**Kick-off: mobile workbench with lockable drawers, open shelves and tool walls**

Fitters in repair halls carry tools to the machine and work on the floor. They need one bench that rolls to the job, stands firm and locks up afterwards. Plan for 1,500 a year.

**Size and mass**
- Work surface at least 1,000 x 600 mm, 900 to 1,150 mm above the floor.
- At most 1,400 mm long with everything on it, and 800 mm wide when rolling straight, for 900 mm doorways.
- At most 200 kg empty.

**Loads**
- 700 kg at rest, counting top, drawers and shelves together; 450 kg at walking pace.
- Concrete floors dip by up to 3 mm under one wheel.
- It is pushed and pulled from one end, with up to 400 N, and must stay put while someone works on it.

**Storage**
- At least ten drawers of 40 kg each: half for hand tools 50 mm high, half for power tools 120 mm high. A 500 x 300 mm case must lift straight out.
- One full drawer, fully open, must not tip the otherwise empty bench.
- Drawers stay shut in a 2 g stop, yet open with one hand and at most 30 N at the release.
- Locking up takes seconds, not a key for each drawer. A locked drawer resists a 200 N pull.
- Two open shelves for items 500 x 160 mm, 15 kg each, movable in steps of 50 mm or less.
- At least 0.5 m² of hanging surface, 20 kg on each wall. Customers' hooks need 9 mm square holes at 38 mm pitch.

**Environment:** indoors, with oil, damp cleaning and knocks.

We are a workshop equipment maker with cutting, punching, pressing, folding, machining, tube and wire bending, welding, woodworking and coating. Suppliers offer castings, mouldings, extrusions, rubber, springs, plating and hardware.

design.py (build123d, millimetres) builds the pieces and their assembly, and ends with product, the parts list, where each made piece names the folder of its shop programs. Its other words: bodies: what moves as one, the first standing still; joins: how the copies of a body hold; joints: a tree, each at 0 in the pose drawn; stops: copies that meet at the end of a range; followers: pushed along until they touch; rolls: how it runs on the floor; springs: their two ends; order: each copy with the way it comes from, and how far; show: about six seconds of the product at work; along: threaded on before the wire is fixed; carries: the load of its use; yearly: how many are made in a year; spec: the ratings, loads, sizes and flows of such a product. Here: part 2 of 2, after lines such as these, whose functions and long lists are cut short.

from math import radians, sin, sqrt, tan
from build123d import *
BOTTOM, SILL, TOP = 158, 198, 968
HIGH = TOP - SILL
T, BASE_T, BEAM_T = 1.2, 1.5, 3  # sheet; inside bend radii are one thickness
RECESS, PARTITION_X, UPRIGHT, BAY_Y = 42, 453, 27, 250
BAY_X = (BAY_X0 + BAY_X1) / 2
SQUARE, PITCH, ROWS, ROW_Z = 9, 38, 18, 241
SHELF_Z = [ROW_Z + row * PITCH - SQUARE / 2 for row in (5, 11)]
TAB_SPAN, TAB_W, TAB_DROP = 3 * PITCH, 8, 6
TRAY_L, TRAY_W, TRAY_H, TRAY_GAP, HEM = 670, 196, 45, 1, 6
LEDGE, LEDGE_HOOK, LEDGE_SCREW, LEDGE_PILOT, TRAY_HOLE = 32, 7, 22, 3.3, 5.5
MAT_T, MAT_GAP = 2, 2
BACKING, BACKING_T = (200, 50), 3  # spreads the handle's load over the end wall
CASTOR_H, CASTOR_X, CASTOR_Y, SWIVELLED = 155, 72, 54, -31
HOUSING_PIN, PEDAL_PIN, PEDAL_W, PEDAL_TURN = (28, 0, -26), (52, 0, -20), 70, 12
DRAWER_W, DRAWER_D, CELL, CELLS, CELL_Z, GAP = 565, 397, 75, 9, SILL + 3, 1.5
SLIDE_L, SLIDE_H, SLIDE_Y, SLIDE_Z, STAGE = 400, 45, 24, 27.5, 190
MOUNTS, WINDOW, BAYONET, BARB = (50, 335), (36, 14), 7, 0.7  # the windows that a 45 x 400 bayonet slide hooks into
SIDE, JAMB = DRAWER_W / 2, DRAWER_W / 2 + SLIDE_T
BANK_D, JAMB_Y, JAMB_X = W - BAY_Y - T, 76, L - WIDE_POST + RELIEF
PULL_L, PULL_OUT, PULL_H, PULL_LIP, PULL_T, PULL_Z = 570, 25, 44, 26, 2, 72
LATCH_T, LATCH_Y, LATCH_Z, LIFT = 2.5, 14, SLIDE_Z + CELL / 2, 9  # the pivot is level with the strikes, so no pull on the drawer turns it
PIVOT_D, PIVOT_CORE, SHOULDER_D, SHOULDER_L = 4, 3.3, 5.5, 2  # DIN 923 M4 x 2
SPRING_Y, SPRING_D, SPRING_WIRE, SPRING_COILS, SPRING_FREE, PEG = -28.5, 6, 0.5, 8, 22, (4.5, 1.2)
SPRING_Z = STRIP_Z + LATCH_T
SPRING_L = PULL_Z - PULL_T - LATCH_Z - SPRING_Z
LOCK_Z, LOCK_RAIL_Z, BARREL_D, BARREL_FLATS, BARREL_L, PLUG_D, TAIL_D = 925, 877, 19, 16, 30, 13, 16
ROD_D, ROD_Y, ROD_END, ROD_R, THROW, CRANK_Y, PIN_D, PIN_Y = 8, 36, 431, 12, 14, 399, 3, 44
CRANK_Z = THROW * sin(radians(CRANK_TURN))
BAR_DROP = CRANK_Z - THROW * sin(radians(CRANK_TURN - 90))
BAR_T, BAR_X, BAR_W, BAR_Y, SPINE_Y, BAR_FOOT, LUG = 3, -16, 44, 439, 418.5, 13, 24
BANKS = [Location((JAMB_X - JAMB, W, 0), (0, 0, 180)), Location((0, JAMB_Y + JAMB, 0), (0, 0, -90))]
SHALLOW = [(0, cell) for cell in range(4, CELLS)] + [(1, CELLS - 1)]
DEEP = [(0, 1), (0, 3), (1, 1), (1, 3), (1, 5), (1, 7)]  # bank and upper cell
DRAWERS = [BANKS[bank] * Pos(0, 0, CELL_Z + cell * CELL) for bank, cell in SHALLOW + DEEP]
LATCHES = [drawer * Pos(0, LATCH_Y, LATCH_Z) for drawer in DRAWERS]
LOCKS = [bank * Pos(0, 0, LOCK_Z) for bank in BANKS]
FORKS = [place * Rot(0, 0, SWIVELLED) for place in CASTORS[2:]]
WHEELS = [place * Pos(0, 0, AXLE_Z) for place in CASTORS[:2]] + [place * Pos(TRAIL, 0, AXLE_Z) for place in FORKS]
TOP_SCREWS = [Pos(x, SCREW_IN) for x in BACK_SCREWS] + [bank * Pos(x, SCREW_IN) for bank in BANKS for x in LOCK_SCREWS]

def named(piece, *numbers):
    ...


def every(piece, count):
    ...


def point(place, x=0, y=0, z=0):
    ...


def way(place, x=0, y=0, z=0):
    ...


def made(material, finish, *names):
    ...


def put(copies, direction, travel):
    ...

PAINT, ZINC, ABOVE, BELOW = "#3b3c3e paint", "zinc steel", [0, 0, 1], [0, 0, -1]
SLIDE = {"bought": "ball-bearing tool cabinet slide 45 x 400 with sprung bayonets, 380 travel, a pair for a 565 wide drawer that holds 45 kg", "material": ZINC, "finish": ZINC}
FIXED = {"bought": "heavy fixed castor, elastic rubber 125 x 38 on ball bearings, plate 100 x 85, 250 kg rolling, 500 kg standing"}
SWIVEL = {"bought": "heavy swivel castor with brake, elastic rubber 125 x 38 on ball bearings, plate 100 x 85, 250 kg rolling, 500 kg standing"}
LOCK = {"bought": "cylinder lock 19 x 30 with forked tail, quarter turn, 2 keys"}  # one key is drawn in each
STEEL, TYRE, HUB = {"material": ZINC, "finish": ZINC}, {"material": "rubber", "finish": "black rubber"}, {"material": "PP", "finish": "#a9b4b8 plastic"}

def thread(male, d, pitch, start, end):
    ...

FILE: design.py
pieces = {
    **made("steel DC01", PAINT, "Base", "End wall", "Corner post", "Tool panel", "Partition", "Bay back", "Front wall", "Top rail", "Slide wall", "End slide wall",
           "Lock rail", "Cross rail", "Tray", "Ledge", "Shallow drawer", "Deep drawer", "Shallow front", "Deep front"),
    **made("mild steel S235", PAINT, "Castor beam", "Bar guide", "Handle", "Handle plate", "Handle backing", "Lock tab"), **made("MDF", "MDF", "Worktop", "Worktop facing"),
    **made("mild steel S235", ZINC, "Locking bar", "Lock rod", "Latch"), **made("aluminium 6063-T6", "aluminium", "Pull"),
    **made("rubber NBR", "black rubber", "Bay mat", "Tray mat"), **made("foam", "black foam", "Liner"),
    **made("spring steel", "blackened steel", "Latch spring"),
    "Cabinet rail": {**SLIDE, "grams": 215}, "Middle rail": {**SLIDE, "grams": 203}, "Drawer rail": {**SLIDE, "grams": 162},
    "Fixed fork": {**FIXED, **STEEL}, "Fixed tyre": {**FIXED, **TYRE}, "Fixed hub": {**FIXED, **HUB},
    "Swivel plate": {**SWIVEL, **STEEL}, "Swivel fork": {**SWIVEL, **STEEL}, "Swivel tyre": {**SWIVEL, **TYRE}, "Swivel hub": {**SWIVEL, **HUB},
    "Brake housing": {**SWIVEL, "material": "steel", "finish": "black paint"}, "Brake pedal": {**SWIVEL, "material": "PA6", "finish": "black plastic"},
    "Brake release": {**SWIVEL, "material": "PA6", "finish": "#d8123c plastic"},
    "Lock barrel": {**LOCK, "material": "zinc die-cast", "finish": "chrome", **thread(True, BARREL_D, 1, [0, 0, 0], [0, BARREL_L, 0])},
    "Lock plug": {**LOCK, "material": "zinc die-cast", "finish": "chrome"}, "Lock key": {**LOCK, "material": "brass", "finish": "nickel"},
    "Lock nut": {**LOCK, **STEEL, **thread(False, BARREL_D, 1, [0, 0, 0], [0, 0, 3])},
    "Spring pin": {"bought": "slotted spring pin ISO 8752 3 x 16", "material": "spring steel", "finish": "blackened steel"},
    "Castor bolt": {"bought": "hex flange bolt M8 x 16 with locking teeth, class 8.8, zinc plated, DIN 6921", **STEEL, **thread(True, 8, 1.25, [0, 0, -2.5], [0, 0, -16])},
    "Castor nut": {"bought": "weld nut DIN 929 M8", "material": "mild steel S235", "finish": PAINT, **thread(False, 8, 1.25, [0, 0, 0], [0, 0, 6.5])},
    "Handle nut": {"bought": "weld nut DIN 929 M6", "material": "mild steel S235", "finish": PAINT, **thread(False, 6, 1, [0, 0, 0], [0, 0, 5])},
    "Handle screw": {"bought": "ISO7045 M6x16", "finish": "blackened steel"},
    "Washer": {"bought": "spring lock washer M6, DIN 127 B, 6.1 x 11.8 x 1.6", "material": "spring steel", "finish": "blackened steel"},
    "Worktop screw": {"bought": "TAPPING 4.8x19"}, "Shelf screw": {"bought": "TAPPING 4.2x9.5", "finish": "blackened steel"},
    "Latch screw": {"bought": "slotted shoulder screw DIN 923 M4 x 2, with locking patch", **STEEL, **thread(True, PIVOT_D, 0.7, [0, 0, -SHOULDER_L], [0, 0, -SHOULDER_L - 5])},
    "Pull rivet": {"bought": "blind rivet ISO 15979 4 x 10, steel", **STEEL, "set": True},
}
bodies, joins, joints, followers, springs, stops = {"cabinet": ["Base-1"]}, [], [], [], [], []

# The skins are spot welded at their laps while both sides are still open, and MIG stitched where they butt on the base and top rail
joins += [[a, b, "weld"] for a, b in (
    ("Partition-1", "Base-1"), ("Bay back-1", "Base-1"), ("Bay back-1", "Partition-1"), ("Tool panel-1", "Partition-1"), ("Tool panel-1", "Base-1"),
    ("Corner post-1", "Base-1"), ("Corner post-1", "Tool panel-1"), ("Front wall-1", "Base-1"), ("Front wall-1", "Partition-1"),
    ("End wall-1", "Base-1"), ("End wall-1", "Bay back-1"), ("Top rail-1", "Corner post-1"), ("Top rail-1", "Partition-1"), ("Top rail-1", "End wall-1"),
    ("Handle plate-1", "Handle-1"), ("Handle plate-2", "Handle-1"))]
joins += [[guide, "Base-1", "weld"] for guide in every("Bar guide", 2)]  # MIG fillets along the end and the front edge of each foot
# Slide walls and rails follow, MIG welded from inside the drawer openings: plugs at the jambs, stitches at the foot, the back and the rails' laps
walls = every("Slide wall", 2) + every("End slide wall", 2)
for n, (wall, skin) in enumerate(zip(walls, ("Front wall-1", "End wall-1", "Corner post-1", "Front wall-1"))):
    joins += [[wall, other, "weld"] for other in (skin, "Base-1", ("Bay back-1", "Partition-1")[n // 2], f"Lock rail-{n // 2 + 1}", f"Cross rail-{n // 2 + 1}")]
joins += [[beam, "Base-1", "weld"] for beam in every("Castor beam", 2)]  # MIG from below: stitches along both sides, and right up each end on the skirts
beam_nuts = {1: named("Castor nut", 1, 2, 3, 4, 9, 10, 11, 12), 2: named("Castor nut", 5, 6, 7, 8, 13, 14, 15, 16)}
joins += [[nut, f"Castor beam-{n}", "weld"] for n, nuts in beam_nuts.items() for nut in nuts]  # projection welds
joins += [[f"Handle nut-{n}", f"Handle backing-{(n + 1) // 2}", "weld"] for n in range(1, 5)] + [[plate, "End wall-1", "weld"] for plate in every("Handle backing", 2)]
joins += [["Worktop facing-1", "Worktop-1", "glue"], ["Bay mat-1", "Base-1", "rests"]]
order = [{"put": ["Base-1"]}, put(every("Bar guide", 2), ABOVE, 20),
         *[put([f"{skin}-1"], ABOVE, HIGH + 50) for skin in ("Partition", "Bay back", "Tool panel", "Corner post", "Front wall")],
         {"group": "end", "steps": [{"put": ["End wall-1"]}, put(every("Handle backing", 2), [-1, 0, 0], 20), put(every("Handle nut", 4), [-1, 0, 0], 20)]},
         *[put(copies, ABOVE, HIGH + 50) for copies in (["@end"], walls, every("Cross rail", 2), every("Lock rail", 2))], put(["Top rail-1"], [0, -1, 0], 60)]
for n, nuts in beam_nuts.items():
    order += [{"group": f"beam {n}", "steps": [{"put": [f"Castor beam-{n}"]}, put(nuts, ABOVE, 50)]}, put([f"@beam {n}"], BELOW, 60)]

# Castors: the brake also locks the swivel, and a catch in its housing keeps it on until the red release is pressed
for n, wheel in enumerate(WHEELS, 1):
    k = (n - 1) % 2 + 1
    if n <= 2:
        bodies[f"wheel {n}"], unit = named("Fixed tyre", k) + named("Fixed hub", k), named("Fixed fork", k)
    else:
        fork = FORKS[k - 1]
        bodies |= {f"fork {k}": [f"Swivel fork-{k}", f"Brake housing-{k}"], f"pedal {k}": [f"Brake pedal-{k}", f"Brake release-{k}"], f"wheel {n}": [f"Swivel tyre-{k}", f"Swivel hub-{k}"]}
        unit = [f"Swivel plate-{k}"] + bodies[f"fork {k}"] + bodies[f"pedal {k}"]
        joints += [{"name": f"swivel {k}", "type": "hinge", "on": "cabinet", "moves": f"fork {k}", "at": point(fork), "axis": ABOVE},
                   {"name": f"brake {k}", "type": "hinge", "on": f"fork {k}", "moves": f"pedal {k}", "at": point(fork, *PEDAL_PIN), "axis": way(fork, y=1),
                    "range": [0, PEDAL_TURN], "holds_by": [f"Brake pedal-{k}", f"Brake housing-{k}"]}]
        stops += [{"joint": f"brake {k}", "at": PEDAL_TURN, "between": [f"Brake pedal-{k}", f"Swivel tyre-{k}"]}]
    joints += [{"name": f"wheel {n}", "type": "hinge", "on": "cabinet" if n <= 2 else f"fork {k}", "moves": f"wheel {n}", "at": point(wheel), "axis": way(wheel, y=1)}]
    order += [put(unit + bodies[f"wheel {n}"], BELOW, 40)]
order += [put(every("Castor bolt", 16), BELOW, 20)]  # each fork is turned aside for the bolt above its pedal

# Central locks: the key lets the bar down by its own weight
for n, lock in enumerate(LOCKS, 1):
    bodies |= {f"key {n}": [f"{piece}-{n}" for piece in ("Lock plug", "Lock key", "Lock rod", "Spring pin")], f"bar {n}": [f"Locking bar-{n}"]}
    joins += [[f"Spring pin-{n}", f"Lock rod-{n}", "press"], [f"Spring pin-{n}", f"Lock plug-{n}", "press"]]
    joints += [{"name": f"lock {n}", "type": "hinge", "on": "cabinet", "moves": f"key {n}", "at": point(lock), "axis": way(lock, y=1), "range": [0, 90],
                "holds_by": [f"Lock plug-{n}", f"Lock barrel-{n}"]},
               {"name": f"bar {n}", "type": "slide", "on": "cabinet", "moves": f"bar {n}", "at": point(lock, THROW / 2, BAR_Y - BAR_T / 2, -HIGH / 2), "axis": ABOVE,
                "range": [-BAR_DROP, THROW - CRANK_Z]}]
    followers += [{"joint": f"bar {n}", "between": [f"Locking bar-{n}", f"Lock rod-{n}"], "toward": -1}]
    order += [put([f"{piece}-{n}" for piece in ("Lock barrel", "Lock plug", "Lock key")], way(lock, y=-1), 60), put([f"Lock nut-{n}"], way(lock, y=1), 60),
              put([f"Lock rod-{n}"], ABOVE, 60), put([f"Spring pin-{n}"], way(lock, x=1), 20), put([f"Locking bar-{n}"], ABOVE, HIGH + 50)]

# Shelves, worktop and handle
order += [{"put": ["Bay mat-1"], "turn": {"at": [BAY_X, BAY_Y - MAT_GAP, SILL], "axis": [-1, 0, 0], "angle": 60}, "from": ABOVE, "travel": HIGH}]
for n, z in enumerate(SHELF_Z, 1):
    joins += [[upper, lower, "rests"] for upper, lower in (  # both ends are hooked
        (f"Ledge-{n}", "Partition-1"), (f"Tray-{n}", f"Ledge-{n}"), (f"Tray-{n}", "End wall-1"), (f"Tray mat-{n}", f"Tray-{n}"))]
    order += [{"put": [f"Ledge-{n}"], "path": [[0, 0, TAB_DROP], [LEDGE, 0, 0], [0, 0, TOP - z]]},
              {"put": [f"Tray-{n}"], "path": [[0, 0, TAB_DROP + 0.75], [-T - 2 * BASE_T - 0.5, 0, 0], [0, 0, PITCH], [-BACKING_T, 0, 0], [0, 0, TOP - z]]},
              put([f"Shelf screw-{n}"], ABOVE, TRAY_H),
              {"put": [f"Tray mat-{n}"], "path": [[0, 0, TRAY_H], [-2 * BACKING_T, 0, 0], [0, 0, TOP - z]]}]
order += [{"group": "top", "steps": [{"put": ["Worktop-1"]}, put(["Worktop facing-1"], ABOVE, 20)]}, put(["@top"], ABOVE, 20),
          *[{"put": [f"Worktop screw-{n}"], "path": [[0, 0, -130], way(screw, y=-60)]} for n, screw in enumerate(TOP_SCREWS, 1)],
          {"group": "handle", "steps": [{"put": ["Handle-1"]}, put(every("Handle plate", 2), [-1, 0, 0], 10)]},
          *[put(copies, [1, 0, 0], 25) for copies in (["@handle"], every("Washer", 4), every("Handle screw", 4))]]

# Drawers, still without an interlock: the latch need only be lifted to start one, and snaps in by itself on closing
# Both middle rails are drawn along by the drawer, and levers in the slides let it be taken right out
for n, (place, latch) in enumerate(zip(DRAWERS, LATCHES), 1):
    kind, k = ("Shallow", n) if n <= len(SHALLOW) else ("Deep", n - len(SHALLOW))
    box, front, out, pair = f"{kind} drawer-{k}", f"{kind} front-{k}", way(place, y=-1), (2 * n - 1, 2 * n)
    bank, sides, unhook = (SHALLOW + DEEP)[n - 1][0], list(zip(pair, (1, -1))), way(place, y=BAYONET + 0.5)
    bodies[f"right rail {n}"], bodies[f"left rail {n}"] = ([copy] for copy in named("Middle rail", *pair))
    bodies[f"drawer {n}"] = [box, front, f"Lock tab-{n}", f"Pull-{n}", f"Latch spring-{n}", f"Liner-{n}"] + named("Drawer rail", *pair) + named("Pull rivet", *pair)
    bodies[f"latch {n}"] = [f"Latch-{n}"] + named("Latch screw", *pair)
    joins += [[front, box, "weld"], [f"Lock tab-{n}", box, "weld"], [f"Liner-{n}", box, "rests"]]  # spot welds; the box's own four corners are welded too
    joins += [[f"Cabinet rail-{m}", wall, "snap"] for m, wall in zip(pair, walls[2 * bank:])] + [[copy, box, "snap"] for copy in named("Drawer rail", *pair)]
    free = {f"latch {n}": LIFT}
    joints += [{"name": name, "type": "slide", "on": on, "moves": name, "at": point(place, x, SLIDE_L / 2, SLIDE_Z), "axis": out, "range": [0, STAGE], "after": after}
               for name, on, x, after in ((f"right rail {n}", "cabinet", JAMB, free), (f"drawer {n}", f"right rail {n}", SIDE, free),
                                          (f"left rail {n}", "cabinet", -JAMB, {**free, f"drawer {n}": STAGE}))]
    joints += [{"name": f"latch {n}", "type": "hinge", "on": f"drawer {n}", "moves": f"latch {n}", "at": point(latch), "axis": way(latch, x=-1), "range": [0, LIFT]}]
    stops += [{"joint": f"latch {n}", "at": at, "between": [f"Latch-{n}", other]} for at, other in ((0, front), (LIFT, f"Pull-{n}"))]
    springs += [{"copy": f"Latch spring-{n}", "from": [f"latch {n}", point(latch, 0, SPRING_Y, SPRING_Z)], "to": [f"drawer {n}", point(latch, 0, SPRING_Y, SPRING_Z + SPRING_L)]}]
    order += [*[{"put": [f"Cabinet rail-{m}", f"Middle rail-{m}"], "path": [unhook, way(place, x=-s * SLIDE_H), way(place, y=-BANK_D)]} for m, s in sides],
              {"group": f"drawer {n}", "steps": [
                  {"put": [box]}, put([f"Lock tab-{n}"], BELOW, 20), put([front], out, 30),
                  *[{"put": [f"Drawer rail-{m}"], "path": [unhook, way(place, x=s * SLIDE_H)]} for m, s in sides],
                  put([f"Latch-{n}"], ABOVE, 30), *[put([f"Latch screw-{m}"], way(place, x=s), 20) for m, s in sides],
                  put([f"Latch spring-{n}"], ABOVE, 20), put([f"Pull-{n}"], ABOVE, PULL_H), put(named("Pull rivet", *pair), out, 40), put([f"Liner-{n}"], ABOVE, 2 * CELL)]}]
order += [put([f"@drawer {n}" for n, (its, _) in enumerate(SHALLOW + DEEP, 1) if its == bank], way(place, y=-1), BANK_D) for bank, place in enumerate(BANKS)]


def drawn(travel):
    return {f"{joint} {n}": travel for joint in ("right rail", "left rail", "drawer") for n in (3, 10)}


product = {
    "name": "Mobile workbench", "yearly": 1500, "pieces": pieces, "bodies": bodies, "joins": joins, "joints": joints,
    "followers": followers, "springs": springs, "stops": stops, "order": order,
    "rolls": {"along": [1, 0, 0], "wheels": [["wheel 1", "Fixed tyre-1"], ["wheel 2", "Fixed tyre-2"], ["wheel 3", "Swivel tyre-1"], ["wheel 4", "Swivel tyre-2"]]},
    "carries": [{"on": ["Worktop facing-1"], "newtons": 8000}, {"on": ["Tray-2"], "newtons": 200}, {"on": ["Deep drawer-1"], "newtons": 450}],
    "show": [{"move": {"swivel 1": -SWIVELLED, "swivel 2": -SWIVELLED}, "seconds": 0.4},
             {"move": {"roll": -250}, "seconds": 1.2},
             {"move": {"brake 1": PEDAL_TURN, "brake 2": PEDAL_TURN}, "seconds": 0.4},
             {"move": {"latch 3": LIFT, "latch 10": LIFT}, "seconds": 0.3},
             {"move": drawn(STAGE), "seconds": 1.5},
             {"move": drawn(0), "seconds": 1.3},
             {"move": {"latch 3": 0, "latch 10": 0}, "seconds": 0.3},
             {"move": {"lock 1": 90, "lock 2": 90}, "seconds": 0.6}],
    "spec": {"size": [None, None, 1010], "grams": 172000, "loads": [{"on": "Handle-1", "newtons": 500, "way": [1, 0, 0]}]},
}
